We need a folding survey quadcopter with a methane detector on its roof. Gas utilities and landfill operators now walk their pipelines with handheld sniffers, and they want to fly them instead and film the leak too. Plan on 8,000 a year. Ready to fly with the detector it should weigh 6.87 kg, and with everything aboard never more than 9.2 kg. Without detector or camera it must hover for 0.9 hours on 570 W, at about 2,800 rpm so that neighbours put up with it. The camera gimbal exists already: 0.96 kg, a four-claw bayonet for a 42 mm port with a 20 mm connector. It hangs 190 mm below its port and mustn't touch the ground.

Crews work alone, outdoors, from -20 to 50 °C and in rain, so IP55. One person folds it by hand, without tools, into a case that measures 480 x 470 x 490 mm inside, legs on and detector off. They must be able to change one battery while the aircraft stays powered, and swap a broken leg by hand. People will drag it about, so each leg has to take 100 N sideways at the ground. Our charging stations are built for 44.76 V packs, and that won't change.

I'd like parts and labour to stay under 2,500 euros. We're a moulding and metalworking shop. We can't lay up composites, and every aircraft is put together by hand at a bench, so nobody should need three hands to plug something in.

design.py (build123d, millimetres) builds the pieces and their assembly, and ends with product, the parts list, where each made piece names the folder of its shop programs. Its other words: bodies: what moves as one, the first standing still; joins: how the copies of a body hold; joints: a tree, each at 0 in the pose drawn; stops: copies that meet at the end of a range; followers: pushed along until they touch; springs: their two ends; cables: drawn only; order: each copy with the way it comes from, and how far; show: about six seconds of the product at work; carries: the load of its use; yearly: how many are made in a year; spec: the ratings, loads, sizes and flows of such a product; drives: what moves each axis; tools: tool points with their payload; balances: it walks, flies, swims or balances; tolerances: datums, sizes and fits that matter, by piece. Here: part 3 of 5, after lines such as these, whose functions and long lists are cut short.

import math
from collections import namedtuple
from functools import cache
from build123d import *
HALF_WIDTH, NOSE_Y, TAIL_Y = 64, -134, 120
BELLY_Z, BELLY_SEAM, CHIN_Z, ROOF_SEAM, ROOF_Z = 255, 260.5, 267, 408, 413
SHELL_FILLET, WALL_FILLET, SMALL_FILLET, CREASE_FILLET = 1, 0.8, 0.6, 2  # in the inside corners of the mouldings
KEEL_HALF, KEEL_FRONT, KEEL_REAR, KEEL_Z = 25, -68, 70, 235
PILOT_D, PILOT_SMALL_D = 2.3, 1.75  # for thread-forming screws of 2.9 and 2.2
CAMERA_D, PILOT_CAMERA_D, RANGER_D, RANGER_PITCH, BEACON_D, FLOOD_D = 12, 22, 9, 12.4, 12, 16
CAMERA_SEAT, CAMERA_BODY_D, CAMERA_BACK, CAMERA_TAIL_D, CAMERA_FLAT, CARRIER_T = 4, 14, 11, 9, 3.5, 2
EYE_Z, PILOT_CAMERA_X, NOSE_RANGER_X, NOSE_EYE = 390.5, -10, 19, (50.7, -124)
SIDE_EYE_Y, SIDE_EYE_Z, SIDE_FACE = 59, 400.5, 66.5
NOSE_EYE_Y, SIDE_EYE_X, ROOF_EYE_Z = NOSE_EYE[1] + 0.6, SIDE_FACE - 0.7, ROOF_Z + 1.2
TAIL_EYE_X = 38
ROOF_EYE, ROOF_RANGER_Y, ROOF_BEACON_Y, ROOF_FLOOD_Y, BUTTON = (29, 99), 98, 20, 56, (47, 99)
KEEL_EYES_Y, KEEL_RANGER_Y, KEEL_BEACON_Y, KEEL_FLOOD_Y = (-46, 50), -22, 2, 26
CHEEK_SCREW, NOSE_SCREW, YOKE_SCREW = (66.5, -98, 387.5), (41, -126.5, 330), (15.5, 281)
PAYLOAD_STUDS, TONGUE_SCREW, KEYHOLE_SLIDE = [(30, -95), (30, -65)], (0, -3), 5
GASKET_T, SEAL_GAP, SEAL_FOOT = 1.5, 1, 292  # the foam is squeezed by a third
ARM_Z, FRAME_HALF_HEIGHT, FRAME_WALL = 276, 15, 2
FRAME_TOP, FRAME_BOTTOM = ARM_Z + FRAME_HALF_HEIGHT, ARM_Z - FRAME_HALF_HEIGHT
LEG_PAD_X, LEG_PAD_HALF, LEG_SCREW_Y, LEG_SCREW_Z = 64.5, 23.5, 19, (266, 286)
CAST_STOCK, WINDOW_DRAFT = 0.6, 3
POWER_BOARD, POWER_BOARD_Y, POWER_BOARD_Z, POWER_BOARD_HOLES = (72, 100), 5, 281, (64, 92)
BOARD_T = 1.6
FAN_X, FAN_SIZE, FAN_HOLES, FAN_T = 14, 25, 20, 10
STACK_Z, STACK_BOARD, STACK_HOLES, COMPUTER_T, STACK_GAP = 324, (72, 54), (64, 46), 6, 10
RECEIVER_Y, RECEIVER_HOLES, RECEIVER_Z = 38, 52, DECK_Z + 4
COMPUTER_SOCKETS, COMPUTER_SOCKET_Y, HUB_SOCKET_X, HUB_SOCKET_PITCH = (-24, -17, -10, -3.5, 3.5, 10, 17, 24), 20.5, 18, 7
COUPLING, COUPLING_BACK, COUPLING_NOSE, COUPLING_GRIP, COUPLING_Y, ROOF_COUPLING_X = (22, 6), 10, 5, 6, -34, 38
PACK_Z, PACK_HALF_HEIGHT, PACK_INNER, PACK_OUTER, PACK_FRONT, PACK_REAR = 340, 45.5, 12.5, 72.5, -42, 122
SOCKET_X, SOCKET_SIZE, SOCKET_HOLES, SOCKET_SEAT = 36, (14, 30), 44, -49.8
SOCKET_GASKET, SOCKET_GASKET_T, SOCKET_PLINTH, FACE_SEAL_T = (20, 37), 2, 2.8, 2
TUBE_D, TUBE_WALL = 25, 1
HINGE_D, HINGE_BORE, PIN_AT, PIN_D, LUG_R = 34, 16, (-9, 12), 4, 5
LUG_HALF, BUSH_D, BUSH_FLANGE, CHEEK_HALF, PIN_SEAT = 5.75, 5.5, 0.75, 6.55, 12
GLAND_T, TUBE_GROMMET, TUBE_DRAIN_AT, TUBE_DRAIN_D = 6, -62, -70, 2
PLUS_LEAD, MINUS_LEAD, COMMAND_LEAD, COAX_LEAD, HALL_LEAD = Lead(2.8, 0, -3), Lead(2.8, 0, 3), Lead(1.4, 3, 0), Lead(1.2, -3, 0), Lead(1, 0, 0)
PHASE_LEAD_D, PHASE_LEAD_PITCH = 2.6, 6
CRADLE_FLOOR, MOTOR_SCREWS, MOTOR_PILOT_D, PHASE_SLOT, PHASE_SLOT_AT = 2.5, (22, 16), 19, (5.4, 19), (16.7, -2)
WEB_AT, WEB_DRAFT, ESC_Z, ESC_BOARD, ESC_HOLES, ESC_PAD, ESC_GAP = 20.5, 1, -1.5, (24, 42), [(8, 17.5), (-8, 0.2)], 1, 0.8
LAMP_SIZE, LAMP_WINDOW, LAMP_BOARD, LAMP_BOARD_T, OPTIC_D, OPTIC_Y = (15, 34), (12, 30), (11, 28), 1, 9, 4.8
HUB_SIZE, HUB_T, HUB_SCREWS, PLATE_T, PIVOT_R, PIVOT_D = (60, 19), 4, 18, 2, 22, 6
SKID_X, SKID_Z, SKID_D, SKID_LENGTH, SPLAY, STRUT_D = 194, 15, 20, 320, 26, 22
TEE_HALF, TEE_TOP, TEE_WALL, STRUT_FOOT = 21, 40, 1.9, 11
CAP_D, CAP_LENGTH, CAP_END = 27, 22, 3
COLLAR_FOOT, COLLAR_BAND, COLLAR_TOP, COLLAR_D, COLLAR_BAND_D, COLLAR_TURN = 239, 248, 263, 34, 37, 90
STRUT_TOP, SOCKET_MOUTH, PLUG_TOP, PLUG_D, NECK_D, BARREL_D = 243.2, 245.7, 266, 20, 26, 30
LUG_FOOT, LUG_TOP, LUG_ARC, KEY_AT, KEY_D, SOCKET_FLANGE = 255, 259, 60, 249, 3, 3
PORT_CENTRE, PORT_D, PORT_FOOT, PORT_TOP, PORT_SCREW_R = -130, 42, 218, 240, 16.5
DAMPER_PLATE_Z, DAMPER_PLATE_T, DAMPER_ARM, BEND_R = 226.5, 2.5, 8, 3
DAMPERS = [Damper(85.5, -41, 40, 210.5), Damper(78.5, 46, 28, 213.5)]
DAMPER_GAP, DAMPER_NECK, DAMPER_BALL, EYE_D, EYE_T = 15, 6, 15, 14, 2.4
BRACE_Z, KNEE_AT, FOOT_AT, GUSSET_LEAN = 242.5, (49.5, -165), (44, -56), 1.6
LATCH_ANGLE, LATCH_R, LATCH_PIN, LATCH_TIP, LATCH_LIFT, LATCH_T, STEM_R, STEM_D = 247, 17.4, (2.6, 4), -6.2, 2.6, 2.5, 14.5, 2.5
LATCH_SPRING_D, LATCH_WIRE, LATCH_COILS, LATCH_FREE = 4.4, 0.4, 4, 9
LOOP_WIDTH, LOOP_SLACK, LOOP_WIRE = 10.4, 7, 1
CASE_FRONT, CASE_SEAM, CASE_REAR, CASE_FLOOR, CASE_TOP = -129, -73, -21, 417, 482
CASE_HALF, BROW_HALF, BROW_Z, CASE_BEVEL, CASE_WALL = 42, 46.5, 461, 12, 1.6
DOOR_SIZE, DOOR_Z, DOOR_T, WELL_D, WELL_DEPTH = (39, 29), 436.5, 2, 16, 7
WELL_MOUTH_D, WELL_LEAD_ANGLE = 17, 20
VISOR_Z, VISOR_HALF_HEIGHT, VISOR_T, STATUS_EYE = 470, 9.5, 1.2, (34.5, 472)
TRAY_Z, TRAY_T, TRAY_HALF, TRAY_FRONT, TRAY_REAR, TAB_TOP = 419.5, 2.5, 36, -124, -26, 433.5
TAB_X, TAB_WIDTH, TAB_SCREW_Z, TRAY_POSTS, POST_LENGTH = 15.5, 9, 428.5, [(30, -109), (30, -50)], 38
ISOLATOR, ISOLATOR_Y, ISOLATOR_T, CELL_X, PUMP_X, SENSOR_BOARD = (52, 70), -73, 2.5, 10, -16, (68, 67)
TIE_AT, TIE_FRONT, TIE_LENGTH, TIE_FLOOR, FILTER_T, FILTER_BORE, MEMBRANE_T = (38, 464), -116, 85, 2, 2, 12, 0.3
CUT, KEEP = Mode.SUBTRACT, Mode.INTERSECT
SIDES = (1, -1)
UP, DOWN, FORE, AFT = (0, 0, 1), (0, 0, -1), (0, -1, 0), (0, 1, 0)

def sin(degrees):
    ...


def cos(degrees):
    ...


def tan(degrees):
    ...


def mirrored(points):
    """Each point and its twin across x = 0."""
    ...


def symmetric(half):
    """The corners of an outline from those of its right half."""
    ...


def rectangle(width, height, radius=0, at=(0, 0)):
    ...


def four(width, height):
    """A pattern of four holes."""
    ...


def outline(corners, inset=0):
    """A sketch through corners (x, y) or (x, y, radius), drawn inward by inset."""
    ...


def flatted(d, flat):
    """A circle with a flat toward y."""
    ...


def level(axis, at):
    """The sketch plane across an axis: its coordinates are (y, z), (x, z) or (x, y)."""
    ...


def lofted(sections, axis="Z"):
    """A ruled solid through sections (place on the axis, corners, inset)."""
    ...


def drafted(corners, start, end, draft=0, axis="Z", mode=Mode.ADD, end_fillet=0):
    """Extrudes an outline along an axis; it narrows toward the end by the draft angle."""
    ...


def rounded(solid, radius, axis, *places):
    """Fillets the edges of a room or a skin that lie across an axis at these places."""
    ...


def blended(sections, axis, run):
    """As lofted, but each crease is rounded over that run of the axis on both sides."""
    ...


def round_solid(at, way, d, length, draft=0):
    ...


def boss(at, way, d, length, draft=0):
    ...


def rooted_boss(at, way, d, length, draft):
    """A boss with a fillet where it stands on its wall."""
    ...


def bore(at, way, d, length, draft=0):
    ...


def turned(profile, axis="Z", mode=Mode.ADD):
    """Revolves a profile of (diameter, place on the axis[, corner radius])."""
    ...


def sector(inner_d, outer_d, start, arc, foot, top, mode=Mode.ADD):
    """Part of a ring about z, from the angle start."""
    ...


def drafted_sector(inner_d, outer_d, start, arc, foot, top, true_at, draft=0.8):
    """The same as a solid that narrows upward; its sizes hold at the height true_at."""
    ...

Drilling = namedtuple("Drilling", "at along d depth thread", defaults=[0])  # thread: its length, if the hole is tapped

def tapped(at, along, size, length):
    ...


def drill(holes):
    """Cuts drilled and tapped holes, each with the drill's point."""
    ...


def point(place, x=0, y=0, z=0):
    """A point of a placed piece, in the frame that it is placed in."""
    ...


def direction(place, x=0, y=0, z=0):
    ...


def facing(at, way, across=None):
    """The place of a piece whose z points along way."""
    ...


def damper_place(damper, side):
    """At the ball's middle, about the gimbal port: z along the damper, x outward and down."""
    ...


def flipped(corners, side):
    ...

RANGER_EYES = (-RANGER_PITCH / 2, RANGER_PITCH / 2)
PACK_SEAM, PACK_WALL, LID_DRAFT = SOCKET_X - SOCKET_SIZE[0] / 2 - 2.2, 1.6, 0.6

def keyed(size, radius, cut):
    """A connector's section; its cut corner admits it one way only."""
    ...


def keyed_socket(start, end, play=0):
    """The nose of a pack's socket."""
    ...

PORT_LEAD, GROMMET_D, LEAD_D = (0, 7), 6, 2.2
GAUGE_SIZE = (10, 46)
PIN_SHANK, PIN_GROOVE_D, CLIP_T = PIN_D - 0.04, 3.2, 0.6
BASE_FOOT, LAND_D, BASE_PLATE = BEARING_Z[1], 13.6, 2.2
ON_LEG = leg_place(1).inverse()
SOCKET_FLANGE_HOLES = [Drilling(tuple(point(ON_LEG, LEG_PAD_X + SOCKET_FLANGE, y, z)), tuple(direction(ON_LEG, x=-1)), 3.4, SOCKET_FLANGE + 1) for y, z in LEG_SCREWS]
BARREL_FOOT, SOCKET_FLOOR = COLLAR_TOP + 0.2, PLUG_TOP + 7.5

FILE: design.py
def socket_flange(thickness, draft):
    """Stands on the frame's pad, and narrows square to the strut."""
    pad = rectangle(2 * LEG_PAD_HALF, 2 * FRAME_HALF_HEIGHT - 2, 4, (0, ARM_Z - 0.5))
    faces = (Pos(out / cos(SPLAY), 0, 0) * ON_LEG * level("X", LEG_PAD_X).location * outline(pad, out * tan(draft)) for out in (0, thickness))
    return Solid.make_loft([face.outer_wire() for face in faces], ruled=True)


def socket_core():
    return round_solid((0, 0, SOCKET_MOUTH), UP, PLUG_D - 0.7, SOCKET_FLOOR - SOCKET_MOUTH, 1.2)


def key_slots():
    return lofted([(-NECK_D, rectangle(KEY_D + 0.1, 12, 1.5, (0, KEY_AT - 4))), (NECK_D, rectangle(KEY_D + 0.1, 12, 1.5, (0, KEY_AT - 4)))], "X")


def bayonet_lug():
    # Its faces fall away to both ends, as draft and as a lead-in for the collar's lip
    with BuildPart() as lug:
        sector(NECK_D - 1, BARREL_D, 90 - LUG_ARC / 2, LUG_ARC, LUG_FOOT, LUG_TOP)
        side_view = symmetric([(0.5, LUG_FOOT), (9, LUG_FOOT + 0.25), (9, LUG_TOP - 0.25), (0.5, LUG_TOP)])
        drafted(side_view, 0, BARREL_D, 0, "Y", KEEP)
    return lug.part


@cache
def socket_casting():
    radius, flange_foot = BARREL_D / 2, point(ON_LEG, LEG_PAD_X, 0, FRAME_BOTTOM + 0.5)
    with BuildPart() as socket:
        turned([(0, SOCKET_MOUTH), (NECK_D, SOCKET_MOUTH), (NECK_D, BARREL_FOOT), (BARREL_D, BARREL_FOOT + 1.4), (BARREL_D, 315), (0, 315)])
        cheeks = ((x, half, flange_foot.Z - (x - flange_foot.X) * tan(5)) for x, half in ((0, radius), (-12, radius + 0.3)))
        add(lofted([(x, symmetric([(half, foot), (half, 315)])) for x, half, foot in cheeks], "X"))
        with Locations(ON_LEG):
            side_view = [(LEG_PAD_X, FRAME_TOP), (LEG_PAD_X, BELLY_SEAM - 1), (LEG_PAD_X - 14, BELLY_SEAM - 16), (60, 200), (130, 200), (130, FRAME_TOP)]
            drafted(side_view, -30, 30, 0, "Y", KEEP)
        add(socket_flange(SOCKET_FLANGE, 1.2))
        add([bayonet_lug(), bayonet_lug().rotate(Axis.Z, 180)])
        hollow = [(x, rectangle(2 * half, high - low, 2, (0, (low + high) / 2))) for x, half, low, high in ((-16, 12.4, 272, 298), (3, 11.6, 272.6, 297.4), (8, 8.6, 272.8, 297), (12, 3.4, 273, 296))]
        add([socket_core(), key_slots(), lofted(hollow, "X")], mode=CUT)
    return socket.part


SOCKET_BORE = Drilling((0, 0, SOCKET_MOUTH), UP, PLUG_D, SOCKET_FLOOR - SOCKET_MOUTH)


def make_leg_socket():
    with BuildPart() as socket:
        add(socket_casting())
        drill([SOCKET_BORE, *SOCKET_FLANGE_HOLES])
    return socket.part


PLUG_FOOT, PLUG_BORE = STRUT_TOP - 28, 16
PLUG_UPPER = [(PLUG_D - 1.4, PLUG_TOP), (PLUG_D - 0.06, PLUG_TOP - 0.7), (PLUG_D - 0.06, SOCKET_MOUTH), (NECK_D - 0.2, SOCKET_MOUTH), (NECK_D - 0.2, STRUT_TOP)]
PLUG_LOWER = [(STRUT_D - 2 * TUBE_WALL - 0.2, STRUT_TOP), (STRUT_D - 2 * TUBE_WALL - 0.2, PLUG_FOOT + 0.6), (STRUT_D - 2 * TUBE_WALL - 1.4, PLUG_FOOT)]
KEY_HOLE = Drilling((PLUG_D / 2, 0, KEY_AT), (-1, 0, 0), KEY_D, PLUG_D + 2)


def make_leg_plug():
    # Bonded into the strut; its cross pin clocks the skid
    with BuildPart() as plug:
        turned([(PLUG_BORE, PLUG_TOP), *PLUG_UPPER, *PLUG_LOWER, (PLUG_BORE, PLUG_FOOT)])
        drill([KEY_HOLE])
    return plug.part


COLLAR_FLOOR, LIP_D, COLLAR_BORE = STRUT_TOP - 1.2, NECK_D + 0.4, BARREL_D + 0.4
LIP_START, LIP_ARC = 90 - LUG_ARC / 2, LUG_ARC + 10


def under_lips():
    # The room for the socket's lugs, open through the collar's floor
    room = drafted_sector(LIP_D + 0.2, COLLAR_D, LIP_START - 0.3, LIP_ARC + 2, COLLAR_FOOT, LUG_TOP, LUG_TOP, WINDOW_DRAFT)
    room &= round_solid((0, 0, LUG_TOP), DOWN, COLLAR_BORE + 0.5, LUG_TOP - COLLAR_FOOT, -0.8)
    return [room, room.rotate(Axis.Z, 180)]


def make_leg_collar():
    """Its lips turn over the socket's lugs; the ribs between them end the quarter turn."""
    with BuildPart() as collar:
        turned([(STRUT_D + 0.4, COLLAR_FOOT), (COLLAR_BAND_D - 2.6, COLLAR_FOOT), (COLLAR_BAND_D - 2, COLLAR_BAND), (COLLAR_D + 0.4, COLLAR_BAND), (COLLAR_D, COLLAR_TOP), (COLLAR_BORE + 0.4, COLLAR_TOP),
                (COLLAR_BORE, COLLAR_FLOOR), (STRUT_D + 0.4, COLLAR_FLOOR)])
        with PolarLocations(0, 2):
            drafted(rectangle(3, 12, 1.2, (COLLAR_BAND_D / 2 - 1.2, 0)), COLLAR_BAND, COLLAR_FOOT, 2)
            stop = 180 - LUG_ARC - COLLAR_TURN
            add(drafted_sector(LIP_D + 0.3, COLLAR_BORE + 1.4, LIP_START - stop, stop + LIP_ARC - 2, COLLAR_FLOOR, COLLAR_TOP, LUG_FOOT))
        with PolarLocations(0, 3, 45, 135), PolarLocations(0, 2):
            drafted(rectangle(2.4, 3, 0.8, (COLLAR_BAND_D / 2 - 1.1, 0)), COLLAR_BAND, COLLAR_FOOT, 2)
        add(under_lips(), mode=CUT)
    return collar.part


def tee_bores():
    return [*(round_solid((0, side * TEE_HALF, 0), (0, -side, 0), SKID_D + 0.5, TEE_HALF, 0.55) for side in SIDES),
            round_solid((0, 0, TEE_TOP), DOWN, STRUT_D + 0.65, TEE_TOP - STRUT_FOOT, 0.55), round_solid((0, 0, STRUT_FOOT), DOWN, STRUT_D - 4, 9, 1)]


@cache
def make_skid_tee():
    with BuildPart() as tee:
        barrel = SKID_D + 2 * TEE_WALL + 0.6
        boss((0, -TEE_HALF, 0), AFT, barrel, 2 * TEE_HALF)
        waist = STRUT_D + 2 * TEE_WALL + 0.3
        rings = ((0, barrel - 0.6, 39), (8, barrel + 0.4, 35), (16, waist - 0.4, 28), (24, waist, waist + 0.1))
        add(Solid.make_loft([Wire(Edge.make_ellipse(along / 2, across / 2, Plane((0, 0, z), x_dir=AFT, z_dir=UP))) for z, across, along in rings]))
        boss((0, 0, 23), UP, waist + 0.2, TEE_TOP - 23)
        add(tee_bores(), mode=CUT)
    return tee.part


def make_skid_cap():
    """A rubber foot with a flat sole, pushed onto the skid's end along z; y is up."""
    sole = symmetric([(7, -SKID_Z, 2), (CAP_D / 2 + 1.6, 0, 12), (CAP_D / 2 - 5.6, CAP_D / 2, 9)])
    with BuildPart() as cap:
        add(lofted([(0, sole, 1), (-1.2, sole), (-5, sole), (-5.6, sole, 0.5), (-6.2, sole), (-10.5, sole), (-12, sole, 1)]))
        turned([(0, -11), (CAP_D - 1.5, -11), (SKID_D + 3.4, -15), (SKID_D + 2.8, -CAP_LENGTH), (0, -CAP_LENGTH)])
        bore((0, 0, -CAP_LENGTH), UP, SKID_D - 0.6, CAP_LENGTH - CAP_END)
    return cap.part


# ================================================================ gimbal mount
def bar(start, end, width, depth):
    """A moulded bar with bevelled edges, its sides upright."""
    start, end = Vector(start), Vector(end)
    heading = Vector(end.X - start.X, end.Y - start.Y).normalized()
    bevel = (depth - 2) / 2
    half = [(width / 2 - bevel / 2, -depth / 2), (width / 2, -1), (width / 2, 1), (width / 2 - bevel / 2, depth / 2)]
    return Solid.extrude(Plane(start, x_dir=Vector(UP).cross(heading), z_dir=heading) * outline(symmetric(half)), end - start)


def eye_place(damper):
    """The middle of the bracket's eye over a damper."""
    return damper_place(damper, 1) * Pos(0, 0, (DAMPER_GAP + EYE_T) / 2)

def up_from_eye(damper, height):
    """Where the arm that leaves an eye in its own plane reaches that height."""
    eye = eye_place(damper)
    return point(eye, x=-(height - eye.position.Z) / sin(damper.tilt))


YOKE_T, FOOT_T = 3, 3
BRACKET_HOLES = [
    *(Drilling((x, NOSE_Y - YOKE_T, z), AFT, 3.4, YOKE_T + 0.5) for x, z in mirrored([YOKE_SCREW])),
    *(Drilling(tuple(point(damper_place(damper, side), z=DAMPER_GAP / 2 + EYE_T)), tuple(direction(damper_place(damper, side), z=-1)), DAMPER_NECK, EYE_T + 0.5)
      for damper in DAMPERS for side in SIDES)]


KNEE, HIP, FOOT = Vector(*KNEE_AT, BRACE_Z), up_from_eye(DAMPERS[1], BRACE_Z), Vector(*FOOT_AT, BELLY_Z - FOOT_T / 2)
BARS = {"stay": ((YOKE_SCREW[0] + 6, NOSE_Y - 4, YOKE_SCREW[1] - 3), KNEE, 7.5, 6), "side": (KNEE, HIP, 6, 4.5), "prop": (HIP, FOOT - Vector(1.1, 3.4, 0.4), 6, 3.6),
        "front arm": (KNEE, point(eye_place(DAMPERS[0]), x=-5.6), 7.5, 5), "rear arm": (HIP, point(eye_place(DAMPERS[1]), x=-5.6), 7, 4.5),
        "front brace": ((0, KNEE.Y, BRACE_Z), KNEE, 6, 5), "rear brace": ((0, HIP.Y, BRACE_Z), HIP, 6, 4.5)}


def gusset(node, *names):
    """Fills the angle where one bar runs over another. Its blunt free edge leans from the flank of the one to that of the other."""
    runs = [Vector(BARS[name][0]) + Vector(BARS[name][1]) - node * 2 for name in names]
    headings, halves = [Vector(run.X, run.Y).normalized() for run in runs], [BARS[name][2] / 2 for name in names]
    angle, corners = headings[0].get_angle(headings[1]), []
    for run, heading, other, half, other_half in zip(runs, headings, headings[::-1], halves, halves[::-1]):
        along, across = run / run.dot(heading), (other - heading * cos(angle)).normalized()
        reach = (other_half + half * cos(angle)) / sin(angle) + GUSSET_LEAN / 2 / sin(angle / 2)
        corners += [node + along * ahead + across * (half - inset) for ahead, inset in ((0, 0.05), (reach, 0.05), (reach - 1, 2))]
    ConvexPolyhedron(corners)


@cache
def bracket_moulding():
    x, z = YOKE_SCREW
    with BuildPart() as bracket:
        for damper in DAMPERS:
            eye = eye_place(damper)
            rim = Face(Wire(Edge.make_ellipse(EYE_D / 2, EYE_D / 2 * cos(damper.tilt), Plane(eye.position - Vector(0, 0, 30), x_dir=direction(eye, y=1), z_dir=UP))))
            add(Solid.extrude(rim, (0, 0, 60)) & eye * Solid.make_box(40, 40, EYE_T, Plane((-20, -20, -EYE_T / 2))))
        add([bar(*sizes) for sizes in BARS.values()])
        for node, *names in ((KNEE, "stay", "side"), (KNEE, "stay", "front brace"), (HIP, "prop", "rear arm")):
            gusset(node, *names)
        for node, d in ((KNEE, 9.5), (HIP, 9)):
            with Locations(node):
                turned([(0, -2.6), (d - 2, -2.6), (d, -1), (d, 1), (d - 2, 2.6), (0, 2.6)])
        boss(FOOT - Vector(0, 0, FOOT_T / 2), UP, 9.5, FOOT_T)
        bore(FOOT - Vector(0, 0, 4), UP, 3.4, 8)
        add(round_solid(FOOT + Vector(0, 0, FOOT_T / 2), UP, 30, 5), mode=CUT)
        drafted([(0, z - 2.5), (x - 5, z - 2.5), (x - 2, z - 4, 2), (x + 5, z - 6), (x + 10, z - 6), (x + 10, z - 2.5), (x + 3, z + 4, 3), (x - 3, z + 4, 3), (x - 5, z + 2), (0, z + 2)], NOSE_Y, NOSE_Y - YOKE_T, 0, "Y")
        mirror(about=Plane.YZ)
    return bracket.part


def make_gimbal_bracket():
    with BuildPart() as bracket:
        add(bracket_moulding())
        drill(BRACKET_HOLES)
    return bracket.part


PORT_SCREWS = [(PORT_SCREW_R * cos(angle), PORT_SCREW_R * sin(angle)) for angle in (0, 90, 180, 270)]
PLATE_D, PLATE_BORE, PAD_D, PORT_SCREW_HOLE = 46, 24, 13, 2.8
HOUSING_HEIGHT, HOUSING_WALL = PORT_TOP - DAMPER_PLATE_Z - DAMPER_PLATE_T, 1.6
LATCH, LATCH_FITTED, LOOP_EYE = Rot(Z=LATCH_ANGLE), HOUSING_HEIGHT - HOUSING_WALL - LATCH_T, HIP.Y - PORT_CENTRE - LOOP_WIDTH / 2


def plate_hub():
    # The middle of the damper plate, with the latch's guide and an eye for the safety loop
    with BuildSketch() as hub:
        Circle(PLATE_D / 2)
        add(outline(rectangle(DAMPER_ARM, 2 * DAMPER_ARM, 3.5, (0, LOOP_EYE - DAMPER_ARM / 2))))
        with Locations((0, LOOP_EYE)):
            Circle(PORT_SCREW_HOLE / 2, mode=CUT)
        with Locations(LATCH):
            add(outline(rectangle(*LATCH_PIN, 0.5, (LATCH_R, 0)), -0.15), mode=CUT)
    return hub.sketch


def plate_arm(damper):
    """How far from the port's axis an arm's bend starts, and the straight run from there to the damper."""
    reach = damper.radius - DAMPER_GAP / 2 * sin(damper.tilt)
    drop = DAMPER_PLATE_Z + DAMPER_PLATE_T - (damper.height - DAMPER_GAP / 2 * cos(damper.tilt))
    lead = (BEND_R + DAMPER_PLATE_T) * tan(damper.tilt / 2)
    return reach - drop / tan(damper.tilt) - lead, drop / sin(damper.tilt) - lead


def make_damper_plate():
    """Drawn about the port's axis, its underside at z = 0."""
    with BuildPart() as plate:
        extrude(plate_hub(), DAMPER_PLATE_T, dir=UP)
        for damper in DAMPERS:
            start, run = plate_arm(damper)
            for heading in (damper.heading, 180 - damper.heading):
                with Locations(Rot(Z=heading)):
                    drafted(rectangle(start, DAMPER_ARM, 0, (start / 2, 0)), 0, DAMPER_PLATE_T)
                    section = level("X", start) * outline(rectangle(DAMPER_ARM, DAMPER_PLATE_T, 0, (0, DAMPER_PLATE_T / 2)))
                    add(Solid.revolve(section, damper.tilt, Axis((start, 0, -BEND_R), AFT)))
                with Locations(Rot(Z=heading) * Pos(start, 0, -BEND_R) * Rot(Y=damper.tilt) * Pos(0, 0, BEND_R)):
                    drafted(rectangle(run, DAMPER_ARM, 0, (run / 2, 0)), 0, DAMPER_PLATE_T)
                    boss((run, 0, 0), UP, PAD_D, DAMPER_PLATE_T)
                    bore((run, 0, 0), UP, DAMPER_NECK, DAMPER_PLATE_T)
        bore((0, 0, 0), UP, PLATE_BORE, DAMPER_PLATE_T)
        for x, y in PORT_SCREWS:
            bore((x, y, 0), UP, PORT_SCREW_HOLE, DAMPER_PLATE_T)
    return plate.part


def make_safety_loop():
    # Hangs on the bracket's rear brace, and catches the damper plate if the balls pull out
    top, foot = BRACE_Z + (BARS["rear brace"][3] + LOOP_WIRE) / 2, DAMPER_PLATE_Z - LOOP_SLACK
    path = (level("X", 0) * outline(rectangle(LOOP_WIDTH, top - foot, 3, (HIP.Y, (top + foot) / 2)))).outer_wire()
    with BuildPart() as loop:
        with BuildSketch(Plane(path @ 0, z_dir=path % 0)):
            Circle(LOOP_WIRE / 2)
        sweep(path=path)
    return loop.part


def make_port_latch():
    """Its pin drops behind a claw of the locked gimbal, and a thumb under its tab lifts it; z = 0 on the damper plate, x outward."""
    half, neck = LATCH_PIN[1] / 2, PLATE_D / 2 + 0.5
    with BuildPart() as latch:
        drafted([(x, y, r) for y, x, r in symmetric([(half, STEM_R - STEM_D, 1), (half, neck, 0.4), (2 * half, neck, 0.6), (2 * half, neck + 3.5, 1.5)])], 0, LATCH_T, 1)
        drafted(rectangle(*LATCH_PIN, 0.5, (LATCH_R, 0)), 0, LATCH_TIP - DAMPER_PLATE_T, 0.6)
        boss((STEM_R, 0, LATCH_T), UP, STEM_D, HOUSING_HEIGHT - LATCH_T, 0.5)
    return latch.part


def make_latch_spring():
    return make_ring(LATCH_SPRING_D, LATCH_SPRING_D - 2 * LATCH_WIRE, 0, LATCH_FITTED)


def latch_slot():
    section, height = rectangle(6, LATCH_PIN[1] + 1, 0, (PORT_D / 2 - 1, 0)), LATCH_T + LATCH_LIFT
    return lofted([(0, section), (height, section, height * tan(WINDOW_DRAFT))])


def make_port_housing():
    """Covers the gimbal connector and the latch from above; z = 0 on the damper plate."""
    height, ceiling = HOUSING_HEIGHT, HOUSING_HEIGHT - HOUSING_WALL
    with BuildPart() as housing:
        turned([(PORT_D - 1, 0), (PORT_D - 1.6, height, 2), (0, height), (0, ceiling), (PORT_D - 4.8, ceiling, 0.6), (PORT_D - 4.3, 0)])
        with PolarLocations(0, 4):
            drafted([(PORT_SCREW_R - 2.8, -2.8, 2.7), (PORT_D / 2 - 1.6, -2.8), (PORT_D / 2 - 1.6, 2.8), (PORT_SCREW_R - 2.8, 2.8, 2.7)], height - 1.2, 0, 1)
        for x, y in PORT_SCREWS:
            bore((x, y, 0), UP, PILOT_SMALL_D + 0.1, height - 2, 0.5)
        bore((*PORT_LEAD, ceiling), UP, GROMMET_D, HOUSING_WALL)
        with Locations(LATCH):
            add(latch_slot(), mode=CUT)
            bore((STEM_R, 0, ceiling), UP, STEM_D + 0.2, HOUSING_WALL)
    return housing.part


RING_SCREW_SEAT, RING_LUG_D, RING_LUG_START, RING_LUG_ARC, RING_LUG_T, RING_STOPS = -2, 34, 28, 32, 2, (7, 7, 7, 19)
CONNECTOR_D, CONNECTOR_FLAT = 20, 9


def ring_sector(inner_d, outer_d, start, arc, top, foot, draft=0.8):
    """Under the ring's back, narrowing downward."""
    return drafted_sector(inner_d, outer_d, start, arc, -top, -foot, DAMPER_PLATE_Z - PORT_FOOT - RING_LUG_T, draft).mirror(Plane.XY)


def over_lugs():
    """The room for a gimbal's claws, open through the ring's back."""
    return [ring_sector(RING_LUG_D - 0.6, PORT_D - 3.3, RING_LUG_START + 90 * k, RING_LUG_ARC, 0, PORT_FOOT - DAMPER_PLATE_Z + RING_LUG_T, WINDOW_DRAFT) for k in range(4)]


def make_port_ring():
    """The bayonet ring that a gimbal locks into; z = 0 under the damper plate."""
    depth = PORT_FOOT - DAMPER_PLATE_Z
    with BuildPart() as ring:
        turned([(0, 0), (PORT_D + 1, 0), (PORT_D + 0.8, -2), (PORT_D, -2.4), (PORT_D - 0.4, depth, 0.8), (PORT_D - 3.6, depth), (PORT_D - 4, RING_SCREW_SEAT), (0, RING_SCREW_SEAT)])
        extrude(flatted(CONNECTOR_D, CONNECTOR_FLAT), -RING_SCREW_SEAT, dir=DOWN, mode=CUT)
        with PolarLocations(0, 8, 22.5):
            drafted(rectangle(2.4, 3, 0.6, (PORT_D / 2, 0)), 0, depth + 2, 2)
        # four lugs, each with an end stop; the long stop narrows the gap at the latch, so that a gimbal enters one way only
        add([ring_sector(RING_LUG_D, PORT_D - 2.4, RING_LUG_START + 90 * k - arc, RING_LUG_ARC + arc - 2, RING_SCREW_SEAT, depth) for k, arc in enumerate(RING_STOPS)])
        add(over_lugs(), mode=CUT)
        with Locations(LATCH):
            drafted(rectangle(LATCH_PIN[0] + 0.5, LATCH_PIN[1] + 1.6, 0.8, (LATCH_R, -0.5)), 0, RING_SCREW_SEAT, mode=CUT)
        for x, y in PORT_SCREWS:
            bore((x, y, 0), DOWN, 2.5, 2)
    return ring.part


# ================================================================ detector
def case_section(narrower=0, lower=0):
    """Across the case: a wide brow over a narrower base."""
    return symmetric([(CASE_HALF - narrower, CASE_FLOOR + lower, 7), (CASE_HALF - narrower, BROW_Z - 6, 6), (BROW_HALF - narrower, BROW_Z + 1, 6), (BROW_HALF - narrower, CASE_TOP - lower, 7)])


def case_sections(end, inset=0):
    """From the seam to one end, where the corners are bevelled."""
    way = math.copysign(1, end - CASE_SEAM)
    shoulder = end - way * (CASE_BEVEL + inset * 0.4)
    return [(CASE_SEAM, case_section(), inset), (shoulder, case_section(), inset + 0.5), (end - way * inset, case_section(11 - inset * 0.6, 1), inset + 0.5)]


def case_skin(end, inset=0):
    return lofted(case_sections(end, inset), "Y")


def case_room(end, inset=CASE_WALL):
    sections = case_sections(end, inset)
    return rounded(blended(sections, "Y", WALL_FILLET), WALL_FILLET, "Y", sections[-1][0])


def floor_slots(end, foot=CASE_FLOOR - 1):
    # the studs and screw heads under the tray stand in these, which widen toward the seam
    x, y = min(TRAY_POSTS, key=lambda post: abs(post[1] - end))
    way = math.copysign(1, end - CASE_SEAM)
    tip, mouth, half = y + 4 * way, CASE_SEAM - way, 3.5 + (abs(y - CASE_SEAM) + 5) * tan(3)
    plan = [(x - half, mouth), (x + half, mouth), (x + 3.5, tip, 3.4), (x - 3.5, tip, 3.4)]
    return [lofted([(z, flipped(plan, side)) for z in (foot, TRAY_Z + 0.5)]) for side in SIDES]


def status_eye(side):
    x, z = STATUS_EYE
    return flipped([(x - 5.5, z - 3.6, 1), (x + 5, z - 1.2, 1), (x + 5, z + 3, 1), (x - 5.5, z + 3, 1)], side)


CASE_SCREW_SEAT, GUIDE_BACK, INLET_MOUTH = 2.6, CASE_FRONT + 11, CASE_FRONT + 17


@cache
def make_detector_front():
    with BuildPart() as shell:
        add(case_skin(CASE_FRONT))
        add(case_room(CASE_FRONT), mode=CUT)
        # well for the filter, and behind it a flared socket that finds the cell's spigot and squeezes its sleeve
        rooted_boss((0, CASE_FRONT + CASE_WALL, DOOR_Z), AFT, WELL_D + 3, WELL_DEPTH + 1.5 - CASE_WALL, 1)
        rooted_boss((0, CASE_FRONT + WELL_DEPTH + 1.5, DOOR_Z), AFT, 10, INLET_MOUTH - CASE_FRONT - WELL_DEPTH - 1.5, 1.5)
        bore((0, INLET_MOUTH, DOOR_Z), FORE, 6.1, INLET_MOUTH - CASE_FRONT - WELL_DEPTH - 1.5, 0.6)
        bore((0, INLET_MOUTH, DOOR_Z), FORE, 8, 2.5, 25)
        bore((0, CASE_FRONT, DOOR_Z), AFT, WELL_D, WELL_DEPTH, 0.5)
        bore((0, CASE_FRONT, DOOR_Z), AFT, WELL_MOUTH_D, WELL_DEPTH / 2, WELL_LEAD_ANGLE)  # leads the filter and the door's O-ring in
        bore((0, CASE_FRONT + WELL_DEPTH, DOOR_Z), AFT, 2.6, 1.5)
        with Locations(facing((0, CASE_FRONT + WELL_DEPTH, DOOR_Z), FORE)), PolarLocations(0, 6):  # ribs keep the membrane off the floor
            drafted(rectangle(3.4, 1, 0, (3.9, 0)), 0, (FILTER_T - MEMBRANE_T) / 2 - 0.1, 3)
        through = lambda corners: lofted([(CASE_FRONT - 1, corners, -0.1), (CASE_FRONT + CASE_BEVEL + 1, corners, 0.1)], "Y")
        grille = [rectangle(2.2, 3.4, 0, (3.7 * (k - 6), VISOR_Z + end * (VISOR_HALF_HEIGHT - 2.2))) for k in range(13) for end in SIDES]
        vents = [rectangle(5.5, 2, 0, (side * 35.2, 428 + 4 * k)) for k in range(6) for side in SIDES]
        add([through(corners) for corners in (*grille, *vents, *map(status_eye, SIDES))], mode=CUT)
        for side in SIDES:
            rooted_boss((side * TAB_X, CASE_FRONT + CASE_WALL, TAB_SCREW_Z), AFT, 7.6, TRAY_FRONT - CASE_FRONT - CASE_WALL, 2)
            bore((side * TAB_X, CASE_FRONT, TAB_SCREW_Z), AFT, 5.2, CASE_SCREW_SEAT, 1)
            bore((side * TAB_X, CASE_FRONT, TAB_SCREW_Z), AFT, 2.8, TRAY_FRONT - CASE_FRONT)
        for x, z in mirrored([TIE_AT]):
            add(round_solid((x, TIE_FRONT, z), FORE, 7.2, CASE_BEVEL + 1, -1) & case_skin(CASE_FRONT, CASE_WALL / 2))
            bore((x, TIE_FRONT, z), FORE, 4, 5.5)
        add(floor_slots(CASE_FRONT), mode=CUT)
    return shell.part


DETECTOR_LEAD, EXHAUST = (24, 442), (PUMP_X, 446)
STATUS_LAMP = (CASE_REAR - CASE_BEVEL - 8.5, VISOR_Z + 1)
STATUS_WINDOW = rectangle(12, 5.5, 1, STATUS_LAMP)


@cache
def make_detector_rear():
    with BuildPart() as shell:
        add(case_skin(CASE_REAR))
        add(case_room(CASE_REAR), mode=CUT)
        through = lambda corners: lofted([(CASE_REAR + 1, corners, -0.1), (CASE_REAR - CASE_BEVEL - 1, corners, 0.1)], "Y")
        grille = [rectangle(2.2, 12, 0, (4.4 * (k - 5), VISOR_Z)) for k in range(11)]
        add([through(corners) for corners in grille], mode=CUT)
        for side in SIDES:
            drafted(STATUS_WINDOW, side * (BROW_HALF - 3), side * (BROW_HALF + 1), 0, "X", CUT)
            rooted_boss((side * TAB_X, CASE_REAR - CASE_WALL, TAB_SCREW_Z), FORE, 7.6, CASE_REAR - TRAY_REAR - CASE_WALL, 2)
            bore((side * TAB_X, CASE_REAR, TAB_SCREW_Z), FORE, 5.2, CASE_SCREW_SEAT, 1)
            bore((side * TAB_X, CASE_REAR, TAB_SCREW_Z), FORE, 2.8, CASE_REAR - TRAY_REAR)
        for x, z in mirrored([TIE_AT]):
            add(round_solid((x, TIE_FRONT + TIE_LENGTH, z), AFT, 8.6, CASE_BEVEL, -1) & case_skin(CASE_REAR, CASE_WALL / 2))
            bore((x, TIE_FRONT + TIE_LENGTH + TIE_FLOOR, z), AFT, 6, CASE_BEVEL, -1)
            bore((x, TIE_FRONT + TIE_LENGTH, z), AFT, 3.4, TIE_FLOOR)
        for (x, z), d in ((DETECTOR_LEAD, GROMMET_D), (EXHAUST, 5)):
            bore((x, CASE_REAR, z), FORE, d, CASE_WALL)
        add(floor_slots(CASE_REAR), mode=CUT)
        drafted(rectangle(16, 12.6, 3, (0, CASE_FLOOR - 0.8)), CASE_REAR, CASE_REAR - CASE_BEVEL - 1, 0.6, "Y", CUT)  # a drain, and the way out for the tray's tongue
        split(bisect_by=level("Y", CASE_SEAM + SEAL_GAP), keep=Keep.BOTTOM)
    return shell.part


def make_case_gasket():
    # Over the top and down both flanks of the seam, drawn at its free thickness
    with BuildPart() as gasket:
        extrude(outline(case_section()) - outline(case_section(), CASE_WALL), GASKET_T, dir=UP)
        drafted(rectangle(2 * CASE_HALF - 9, 10, 0, (0, CASE_FLOOR)), 0, GASKET_T, mode=CUT)
    return gasket.part


def make_case_mesh(end, width, height, at):
    # Stuck on the inside of a grille
    with BuildPart() as mesh:
        drafted(rectangle(width, height, 0, at), end, end + math.copysign(CASE_BEVEL, CASE_SEAM - end), 0, "Y")
        add(case_room(end), mode=KEEP)
        add(case_room(end, CASE_WALL + 0.25), mode=CUT)
    return mesh.part


@cache
def make_detector_visor():
    """A skin on the brow, notched for the two grilles."""
    low, high, wing = VISOR_Z - VISOR_HALF_HEIGHT, VISOR_Z + VISOR_HALF_HEIGHT, BROW_HALF - 2.6
    face = symmetric([(22.5, low + 4.4), (26, low), (wing - 5, low, 3), (wing, low + 6, 4), (wing, high - 0.6, 4), (26, high - 0.6), (22.5, high - 4.4)])
    with BuildPart() as visor:
        add(Pos(0, -VISOR_T * 1.2, 0) * case_skin(CASE_FRONT))
        drafted(face, CASE_FRONT - 5, CASE_SEAM, 0, "Y", KEEP)
        add(case_skin(CASE_FRONT), mode=CUT)
        for side in SIDES:
            drafted(status_eye(side), CASE_FRONT - 5, CASE_SEAM, 0, "Y", CUT)
    return visor.part


def make_light_guide():
    """One bar behind the brow with a finger into each eye."""
    (x, z), back = STATUS_EYE, GUIDE_BACK
    with BuildPart() as guide:
        drafted(rectangle(2 * x + 11, 7, 1, (0, z - 0.3)), back, back - 2, 2, "Y")
        for side in SIDES:
            finger = lofted([(back, status_eye(side), 0.12), (CASE_FRONT - 2, status_eye(side), 0.3)], "Y")
            add(finger & Pos(0, -VISOR_T, 0) * case_skin(CASE_FRONT))
            drafted(rectangle(5.6, 2, 0.6, (side * (x - 1.5), z + 0.6)), back, back - 7, 2, "Y", CUT)
    return guide.part


DOOR_GROOVE, DOOR_GROOVE_D, NOZZLE_SHANK = (-1.5, -3.5), 13.5, 5


def make_filter_door():
    """Along z from the case's front: the seat of the nozzle, and round it the spigot whose O-ring seals and holds it in the filter's well.
    The spigot's hollow traps the water that the membrane turns back."""
    with BuildPart() as door:
        plan = rectangle(*DOOR_SIZE, 4)
        add(lofted([(0, plan), (DOOR_T - 0.6, plan, 0.05), (DOOR_T, plan, 0.6)]))
        boss((0, 0, 0), DOWN, 8, 2, 2)
        land, (near, far) = WELL_D - 0.3, DOOR_GROOVE
        turned([(land, 0), (land, near), (DOOR_GROOVE_D, near), (DOOR_GROOVE_D, far), (land, far), (land, -4.5), (land - 0.8, -5), (11.4, -5), (11.1, 0)])
        bore((0, 0, DOOR_T), DOWN, NOZZLE_SHANK + 0.15, DOOR_T + 2, 0.5)
    return door.part


def make_inlet_filter():
    # A water-repellent membrane in a soft rim, which seals in the well and holds it clear of the floor
    rim = WELL_D + 0.5
    with BuildPart() as disc:
        boss((0, 0, (FILTER_T - MEMBRANE_T) / 2), UP, rim, MEMBRANE_T)
        turned([(FILTER_BORE, 0), (rim, 0), (rim, FILTER_T), (FILTER_BORE, FILTER_T)])
    return disc.part


def make_nozzle():
    """A hose nipple; fingers behind its bead pull the door."""
    with BuildPart() as nozzle:
        with BuildSketch():
            RegularPolygon(4, 6, major_radius=False)
        extrude(amount=2.5)
        turned([(0, -4), (NOZZLE_SHANK, -4), (NOZZLE_SHANK, 6.4), (7, 6.6, 0.4), (6, 9), (0, 9)])
        Hole(1.7)
    return nozzle.part


TRAY_HOLES = [tapped((side * TAB_X, y, TAB_SCREW_Z - TRAY_Z), way, 2.5, TRAY_T + 1) for side in SIDES for y, way in ((TRAY_FRONT, AFT), (TRAY_REAR, FORE))]
TRAY_BEND_R, STUD_NECK, STUD_HEAD, STUD_THREAD = 2.5, 3, 6.4, 3.8
TRAY_EDGES = (TRAY_FRONT + TRAY_T + TRAY_BEND_R + 1.5, TRAY_REAR - TRAY_T - TRAY_BEND_R - 1.5)


def tray_floor():
    # Four keyholes slide under the roof's studs, and one thumb screw through the tongue, outside the case, holds the closed detector there
    (front, rear), (_, screw) = TRAY_EDGES, TONGUE_SCREW
    with BuildSketch() as floor:
        add(outline(rectangle(2 * TRAY_HALF, rear - front, 3, (0, (front + rear) / 2))))
        add(outline(rectangle(TAB_WIDTH, 2 * (screw + 4.5 - rear), 4, (0, rear))))
        with Locations(TONGUE_SCREW):
            Circle(1.7, mode=CUT)
        with Locations(*mirrored(TRAY_POSTS)):
            Circle(1.4, mode=CUT)
        with Locations(*mirrored(PAYLOAD_STUDS)), Locations((0, KEYHOLE_SLIDE)):
            Circle(STUD_HEAD / 2 + 0.3, mode=CUT)
        with Locations(*mirrored(PAYLOAD_STUDS)), Locations((0, KEYHOLE_SLIDE / 2)):
            SlotCenterToCenter(KEYHOLE_SLIDE, STUD_NECK + 0.2, 90, mode=CUT)
    return floor.sketch


def make_detector_tray():
    # Carries the detector's works, and both its shells on four tabs; underside at z = 0
    with BuildPart() as tray:
        top, outer = TAB_TOP - TRAY_Z, TRAY_BEND_R + TRAY_T
        channel = [(TRAY_FRONT, top), (TRAY_FRONT, 0, outer), (TRAY_REAR, 0, outer), (TRAY_REAR, top), (TRAY_REAR - TRAY_T, top),
                   (TRAY_REAR - TRAY_T, TRAY_T, TRAY_BEND_R), (TRAY_FRONT + TRAY_T, TRAY_T, TRAY_BEND_R), (TRAY_FRONT + TRAY_T, top)]
        for side in SIDES:
            drafted(channel, side * TAB_X - TAB_WIDTH / 2, side * TAB_X + TAB_WIDTH / 2, 0, "X")
        extrude(tray_floor(), TRAY_T, dir=UP)
        drill(TRAY_HOLES)
    return tray.part


def make_isolator_pad():
    with BuildPart() as pad:
        extrude(outline(rectangle(*ISOLATOR, 3)), ISOLATOR_T, dir=UP)
    return pad.part


# ================================================================ stereo carriers
def stereo_carrier(base):
    # Sets the base and the roll of a pair of cameras; the leads of what lies between them pass through its slot
    with BuildPart() as carrier:
        extrude(outline(rectangle(base + CAMERA_BODY_D, CAMERA_BODY_D, 6.5)), CARRIER_T, dir=UP)
        drafted(rectangle(base - 24, 5, 2), 0, CARRIER_T, mode=CUT)
        for end in SIDES:
            extrude(Pos(end * base / 2, 0) * flatted(CAMERA_TAIL_D, CAMERA_FLAT), CARRIER_T, dir=UP, mode=CUT)
    return carrier.part


Pair = namedtuple("Pair", "place base")  # between the two lenses: z looks out, x runs along the base
NOSE_PAIR = Pair(facing((0, NOSE_EYE_Y, EYE_Z), FORE, (1, 0, 0)), 2 * NOSE_EYE[0])
SIDE_PAIRS = [Pair(facing((side * SIDE_EYE_X, 0, SIDE_EYE_Z), (side, 0, 0), FORE), 2 * SIDE_EYE_Y) for side in SIDES]
TAIL_PAIR = Pair(facing((0, TAIL_Y, SIDE_EYE_Z), AFT, (1, 0, 0)), 2 * TAIL_EYE_X)
ROOF_PAIR = Pair(facing((0, ROOF_EYE[1], ROOF_EYE_Z), UP, (1, 0, 0)), 2 * ROOF_EYE[0])
KEEL_PAIR = Pair(facing((0, sum(KEEL_EYES_Y) / 2, KEEL_Z), DOWN, FORE), KEEL_EYES_Y[1] - KEEL_EYES_Y[0])
PAIRS = [NOSE_PAIR, *SIDE_PAIRS, TAIL_PAIR, ROOF_PAIR, KEEL_PAIR]


def make_nose_carrier():
    return stereo_carrier(NOSE_PAIR.base)


def make_side_carrier():
    return stereo_carrier(SIDE_PAIRS[0].base)


def make_tail_carrier():
    return stereo_carrier(TAIL_PAIR.base)


def make_roof_carrier():
    return stereo_carrier(ROOF_PAIR.base)


def make_keel_carrier():
    return stereo_carrier(KEEL_PAIR.base)


# ================================================================ boards, bare, underside at z = 0
def bare_board(size, holes, hole_d, thickness=BOARD_T, radius=2):
    with BuildPart() as board:
        with BuildSketch():
            RectangleRounded(*size, radius)
            if holes:
                with Locations(*holes):
                    Circle(hole_d / 2, mode=CUT)
        extrude(amount=thickness)
    return board.part


PACK_INLET, ARM_OUTLET_X, ARM_OUTLET_Y = (14, -34), 27.5, (-20, 25)
OUTLETS = {name: (10 * k - 23, 45) for k, name in enumerate(("PORT_1", "PORT_2", "GIMBAL", "COMPUTER", "FLIGHT"))}
# All of these are plugged while the flight board stands free; roof and belly come last, by a coupling each
FLIGHT_SOCKETS = {"POWER": (-24, -22), "IMU": (19.5, -22.5), "FAN 1": (14, -15.5), "FAN 2": (22, -15.5), "LINK": (19, -7.5), "KEEL": (-17.5, 9.3),
                  "ARM 1": (-31.5, 7), "ARM 2": (-31.5, -7), "ARM 3": (31.5, 7), "ARM 4": (31.5, -7),
                  "PACK 1": (-24, 22.5), "PACK 2": (-14.5, 22.5), "BEACON": (-6.2, 22.5), "LAMP": (1.3, 22.5), "BUTTON": (8.8, 22.5), "RTK": (17.5, 22.5)}
ESC_SOCKETS = {"BAT+": (8.8, -1), "BAT-": (8.8, 3.6), "DSHOT": (-8.2, 5.9), "LAMP": (7, 11.9), "CAPACITOR": (-2.6, 2.55)}
PHASE_PAD, PHASE_PITCH = (2, -17), 7.5
SENSOR_SOCKETS, LAMP_PADS_Y = {"AIRCRAFT": (19, 28.5), "PUMP": (-19, 28.5), "CELL": (0, -28.5), "STATUS LAMP": (29.5, 14)}, -11.2


def make_power_board():
    return bare_board(POWER_BOARD, four(*POWER_BOARD_HOLES), 3.2)


def make_flight_board():
    return bare_board(STACK_BOARD, four(*STACK_HOLES), 2.7)


def make_speed_controller():
    return bare_board(ESC_BOARD, ESC_HOLES, 2.2, radius=1)


def make_lamp_board():
    return bare_board(LAMP_BOARD, [], 0, LAMP_BOARD_T, 1.5)


SENSOR_BOARD_Y = sum(y for _, y in TRAY_POSTS) / 2
SENSOR_BOARD_HOLES = [(x, y - SENSOR_BOARD_Y) for x, y in mirrored(TRAY_POSTS)]


def make_detector_board():
    return bare_board(SENSOR_BOARD, SENSOR_BOARD_HOLES, 2.7)


THERMAL_PAD = (ESC_BOARD[0] - 2, ESC_BOARD[1] - 1)


def make_thermal_pad():
    """Drawn at its free thickness, and notched for the two spacers."""
    with BuildPart() as pad:
        extrude(outline(rectangle(*THERMAL_PAD, 1)), ESC_PAD, dir=UP)
        for x, y in ESC_HOLES:
            outward_y = 2 * (y > 1)
            drafted(rectangle(9, 5 + 2 * outward_y, 1, (x + math.copysign(2, x), y + outward_y)), 0, ESC_PAD, mode=CUT)
    return pad.part


# ================================================================ standard parts
HEADS = {"ISO7380": {2.5: (4.7, 1.4, 1.5), 3: (5.7, 1.65, 2)}, "ISO4762": {2: (3.8, 2, 1.5), 2.5: (4.5, 2.5, 2), 3: (5.5, 3, 2.5)},
         "TAPPING": {2.2: (4.2, 1.8, 1.5), 2.9: (5.5, 2.4, 2)}}


def socket_drive(top, across_flats, depth):
    drafted([(across_flats / 2 / cos(30) * cos(60 * k), across_flats / 2 / cos(30) * sin(60 * k)) for k in range(6)], top, top - depth, mode=CUT)


@cache
def make_screw(name):
    """A screw by its standard's name; its head bears on z = 0."""
    standard, size = name.split()
    d, length = map(float, size.lstrip("M").split("x"))
    head, height, key = HEADS[standard][d]
    crown = {"ISO7380": [(head * 0.42, height), (head * 0.8, height * 0.62), (head, height * 0.15)], "ISO4762": [(head - 0.5, height), (head, height - 0.25)],
             "TAPPING": [(head * 0.66, height), (head, height * 0.58)]}[standard]
    tip = [(d, 0.8 * d - length), (0.2 * d, -length)] if standard == "TAPPING" else [(d, 0.12 * d - length), (0.76 * d, -length)]
    with BuildPart() as screw:
        turned([(0, height), *crown, (head, 0), (d, 0), *tip, (0, -length)])
        socket_drive(height, key, height * 0.55)
    return screw.part


@cache
def make_ring(outer_d, bore_d, foot, top):
    """Washers, spacers, inserts, bearing rings and lengths of tube."""
    with BuildPart() as ring:
        turned([(bore_d, foot), (outer_d, foot), (outer_d, top), (bore_d, top)])
    return ring.part


SHOULDER_THREAD = 4


def make_shoulder_screw(length):
    with BuildPart() as screw:
        end, shank = -length - SHOULDER_THREAD, PIVOT_D - 0.02
        turned([(0, 2), (10, 2), (11, 1.5), (11, 0), (shank, 0), (shank, -length), (4, -length), (4, end + 0.4), (3.2, end), (0, end)])
        socket_drive(2, 3, 2)
    return screw.part


def make_post(length, stud):
    """A hexagonal M2.5 standoff from z = 0 up, with a stud below or tapped at both ends."""
    with BuildPart() as post:
        with BuildSketch():
            RegularPolygon(2.25, 6, major_radius=False)
        extrude(amount=length)
        bore((0, 0, length), DOWN, 2.5, 6)
        (boss if stud else bore)((0, 0, 0), DOWN if stud else UP, 2.5, stud or 6)
    return post.part


TIE_STUD = 4


def make_case_tie():
    """A hexagonal M3 standoff from z = 0 up, with its stud below."""
    with BuildPart() as tie:
        with BuildSketch():
            RegularPolygon(2.5, 6, major_radius=False)
        extrude(amount=TIE_LENGTH)
        bore((0, 0, TIE_LENGTH), DOWN, 3, 7)
        boss((0, 0, 0), DOWN, 3, TIE_STUD)
    return tie.part


def make_keyhole_stud():
    seat = TRAY_Z - ROOF_Z
    head = seat + TRAY_T + 0.15
    with BuildPart() as stud:
        turned([(0, -STUD_THREAD), (3, -STUD_THREAD), (3, 0), (6, 0), (6, seat), (STUD_NECK, seat), (STUD_NECK, head), (STUD_HEAD, head), (STUD_HEAD, head + 2), (0, head + 2)])
        socket_drive(head + 2, 2, 1.4)
    return stud.part


THUMB_THREAD = 6


def make_thumb_screw():
    """Its collar bears on z = 0; the knurl is not drawn."""
    with BuildPart() as screw:
        turned([(0, -THUMB_THREAD), (2.3, -THUMB_THREAD), (3, 0.4 - THUMB_THREAD), (3, 0), (6, 0), (6, 3), (11.2, 3), (12, 3.4), (12, 7.1), (11.2, 7.5), (0, 7.5)])
    return screw.part


def make_hinge_bush():
    with BuildPart() as bush:
        turned([(PIN_D + 0.04, BUSH_FLANGE), (9.5, BUSH_FLANGE), (9.5, 0), (BUSH_D + 0.04, 0), (BUSH_D + 0.04, -4.5), (BUSH_D - 0.4, -5), (PIN_D + 0.04, -5)])
    return bush.part


def make_pin_clip():
    with BuildPart() as clip:
        turned([(PIN_GROOVE_D, 0), (7, 0), (7, CLIP_T), (PIN_GROOVE_D, CLIP_T)])
        drafted([(0, -1.35), (4, -2), (4, 2), (0, 1.35)], 0, CLIP_T, mode=CUT)
    return clip.part


def make_o_ring(bore_d):
    with BuildPart() as ring:
        Torus(bore_d / 2 + 0.75, 0.75)
    return ring.part


def make_grommet():
    """From the wall's outer face inward along z; it grips its lead."""
    with BuildPart() as grommet:
        waist, flange = GROMMET_D + 0.2, GROMMET_D + 1.4
        turned([(LEAD_D, -0.8), (flange, -0.8), (flange, 0), (waist, 0), (waist, 1.7), (flange, 1.7), (GROMMET_D - 1, 2.8), (LEAD_D, 2.8)])
    return grommet.part


def make_phase_grommet():
    """It tapers like its slot. Each lead has a hole of its own; they are drawn as the leads stretch them."""
    with BuildPart() as grommet:
        add(lofted([(z, rectangle(*PHASE_SLOT, 2.6), -grown) for z, grown in ((-BASE_PLATE, 0.3), (CRADLE_FLOOR + 0.3, 0.7))]))
        with GridLocations(0, PHASE_LEAD_PITCH, 1, 3):
            Hole(PHASE_LEAD_D / 2)
    return grommet.part


ARM_LEADS = (PLUS_LEAD, MINUS_LEAD, COMMAND_LEAD, COAX_LEAD)

def make_arm_grommet(d, leads):
    """A plug along x, slit to a hole for each lead; the bore squeezes it shut on them."""
    with BuildPart() as grommet:
        boss((0, 0, 0), (1, 0, 0), d, GLAND_T)
        for lead in leads:
            bore((0, lead.y, lead.z), (1, 0, 0), lead.d, GLAND_T)
    return grommet.part


def make_rod(d, length):
    with BuildPart() as rod:
        turned([(0, 0), (d - 0.4, 0), (d, 0.2), (d, length - 0.2), (d - 0.4, length), (0, length)])
    return rod.part


def make_damper():
    """A hollow ball between two necks; the tail pulls it through its eye."""
    half, top, foot = DAMPER_GAP / 2, DAMPER_GAP / 2 + EYE_T, -DAMPER_GAP / 2 - DAMPER_PLATE_T
    with BuildPart() as damper:
        turned([(0, top + 11), (3.6, top + 11), (3.6, top + 2.4), (9, top + 0.6), (9, top), (DAMPER_NECK, top), (DAMPER_NECK, half), (9, half), (9, half - 1), (DAMPER_BALL + 1.4, 0, 9),
                (9, 1 - half), (9, -half), (DAMPER_NECK, -half), (DAMPER_NECK, foot), (10.5, foot), (9, foot - 2), (3, foot - 2), (3, -5), (11, 0), (3, 5), (0, 5)])
    return damper.part


# ================================================================ bought units; those that look out do so along z from their face
def lens(d, at=(0, 0)):
    with Locations(at):
        turned([(0, 0.1), (d * 0.8, 0.1), (d * 0.62, -1), (d * 0.4, -1), (d * 0.25, -0.6), (0, -0.5)], mode=CUT)


def make_vision_camera():
    # Its tail is bonded in the carrier; its barrel floats in the cover, to which a foam ring on the shoulder sticks and seals it
    with BuildPart() as camera:
        turned([(0, 0), (CAMERA_D - 0.4, 0), (CAMERA_D - 0.4, -CAMERA_SEAT), (CAMERA_BODY_D, -CAMERA_SEAT), (CAMERA_BODY_D, -CAMERA_BACK), (0, -CAMERA_BACK)])
        extrude(level("Z", -CAMERA_BACK) * flatted(CAMERA_TAIL_D - 0.06, CAMERA_FLAT - 0.03), CARRIER_T, dir=DOWN)
        lens(CAMERA_D)
    return camera.part


def make_pilot_camera():
    with BuildPart() as camera:
        boss((0, 0, 0), DOWN, PILOT_CAMERA_D - 0.2, 5)
        drafted(rectangle(23, 23, 3), -5, -20)
        lens(PILOT_CAMERA_D)
    return camera.part


def make_ranger():
    with BuildPart() as ranger:
        drafted(rectangle(23, 10, 2), -5, -9)
        for x in RANGER_EYES:
            boss((x, 0, 0), DOWN, RANGER_D - 0.2, 5)
            lens(RANGER_D, (x, 0))
    return ranger.part


def make_led_lamp(d, dome):
    with BuildPart() as lamp:
        turned([(0, dome), (d - 0.2, dome, dome * 0.9), (d - 0.2, -7), (0, -7)])
    return lamp.part


def make_block(width, depth, foot, top, radius=1):
    with BuildPart() as block:
        drafted(rectangle(width, depth, radius), foot, top)
    return block.part


def make_module(size, holes, hole_d, board, can, height, sockets=()):
    """A bought board of that thickness under a shielding can, with the outlines of its sockets."""
    with BuildPart() as module:
        add(bare_board(size, holes, hole_d, board))
        for plan in (rectangle(*can, 1.5), *sockets):
            drafted(plan, board, height)
    return module.part


def make_computer():
    sockets = [rectangle(5.6, 4, 0, (x, end * COMPUTER_SOCKET_Y)) for x in COMPUTER_SOCKETS for end in SIDES]
    return make_module(STACK_BOARD, four(*STACK_HOLES), 2.7, COMPUTER_T, (52, 36), COMPUTER_T + 3, sockets)


HUB_SOCKETS_Y = [HUB_SOCKET_PITCH * (n - 2.5) for n in range(6)]


def make_receiver():
    sockets = [rectangle(4, 5.6, 0, at) for at in mirrored([(HUB_SOCKET_X, y) for y in HUB_SOCKETS_Y])]
    return make_module((RECEIVER_HOLES + 7, 46), mirrored([(RECEIVER_HOLES / 2, 0)]), 2.6, BOARD_T, (28, 36), 5, sockets)


def make_protection_board():
    """The cells' tabs are soldered to its back, and the plug between its two cans."""
    with BuildPart() as board:
        add(bare_board((44, 72), [], 0))
        for end in SIDES:
            drafted(rectangle(36, 15, 1.5, (0, end * 26.5)), BOARD_T, 5)
    return board.part


def make_gimbal_connector():
    with BuildPart() as connector:
        extrude(flatted(CONNECTOR_D - 0.1, CONNECTOR_FLAT - 0.05), 9, dir=UP)
    return connector.part


def make_fan():
    with BuildPart() as fan:
        drafted(rectangle(FAN_SIZE, FAN_SIZE, 2), 0, FAN_T)
        turned([(12, 0), (FAN_SIZE - 2, 0), (FAN_SIZE - 2, FAN_T), (12, FAN_T)], mode=CUT)
        with PolarLocations(0, 7):
            add(lofted([(z, rectangle(6.4, 0.8, 0, (8.6, y))) for z, y in ((0, -2.4), (FAN_T - 2, 2.4))]))
        for x, y in four(FAN_HOLES, FAN_HOLES):
            bore((x, y, 0), UP, 2.8, FAN_T)
    return fan.part


USB_C, USB_C_DEPTH = rectangle(2.5, 8.3, 1.2), 6.5


def make_payload_socket():
    with BuildPart() as socket:
        drafted(rectangle(5.1, 11.1, 1.5), -9, 0)
        drafted(USB_C, -USB_C_DEPTH, 0, mode=CUT)
    return socket.part


def make_payload_plug():
    with BuildPart() as plug:
        drafted(rectangle(5.4, 11, 2), 0, 12)
        add(lofted([(z, USB_C, -0.02) for z in (-USB_C_DEPTH, 0)]))  # the socket's springs grip it
    return plug.part


COUPLING_KEY = keyed((COUPLING[0] - 2.4, COUPLING[1] - 2.4), 0.8, 1.4)


def make_harness_socket():
    """Its mouth is at z = 0, and the hull's leads leave its back."""
    with BuildPart() as socket:
        drafted(rectangle(*COUPLING, 1), -COUPLING_BACK, 0)
        drafted(COUPLING_KEY, -COUPLING_NOSE, 0, mode=CUT)
    return socket.part


def make_harness_plug():
    with BuildPart() as plug:
        drafted(rectangle(*COUPLING, 1), 0, COUPLING_GRIP)
        add(lofted([(z, COUPLING_KEY, -0.02) for z in (-COUPLING_NOSE, 0)]))  # the socket's seal grips it
    return plug.part


SOCKET_NOSE = 6


def make_pack_socket():
    """z from its flange toward the pack."""
    with BuildPart() as socket:
        drafted(rectangle(SOCKET_GASKET[0], SOCKET_HOLES + 7, 3), -2, 0)
        drafted(rectangle(*SOCKET_GASKET, 3), 0, SOCKET_PLINTH)
        add(keyed_socket(0, PACK_FRONT + SOCKET_NOSE - SOCKET_SEAT))
        with GridLocations(0, SOCKET_HOLES, 1, 2):
            Hole(1.3)
    return socket.part


def make_pack_plug():
    """z from the pack's front to its protection board."""
    with BuildPart() as plug:
        drafted(rectangle(SOCKET_SIZE[0] + 4, SOCKET_SIZE[1] + 4.4, 0.5), 0, CELL_Y0 - BOARD_T - PACK_FRONT)
        add(keyed_socket(0, SOCKET_NOSE + 0.4, 0.4), mode=CUT)
    return plug.part


CELLS, CELL_T, CELL_LENGTH, CELL_X0, CELL_Y0 = 12, 4.1, 132, PACK_INNER + PACK_WALL, -19
CELL_HALF = 38.5  # the stack can swell by 11% before its edges meet the case's slopes


def make_cell_stack():
    with BuildPart() as stack:
        for k in range(CELLS):
            drafted(rectangle(CELL_T, 2 * CELL_HALF, 0.8, (CELL_X0 + (k + 0.5) * CELL_T, 0)), CELL_Y0, CELL_Y0 + CELL_LENGTH, 0, "Y")
    return stack.part


def make_pack_gauge():
    with BuildPart() as gauge:
        drafted(rectangle(*GAUGE_SIZE, 1.5), 0, 0.4)
        with Locations(*((0, 17 - 5.5 * k) for k in range(4))):
            drafted(rectangle(3, 1.6, 0.6), 0, 0.6)
        drafted(rectangle(6, 9, 2, (0, -14)), 0, 0.8)
    return gauge.part
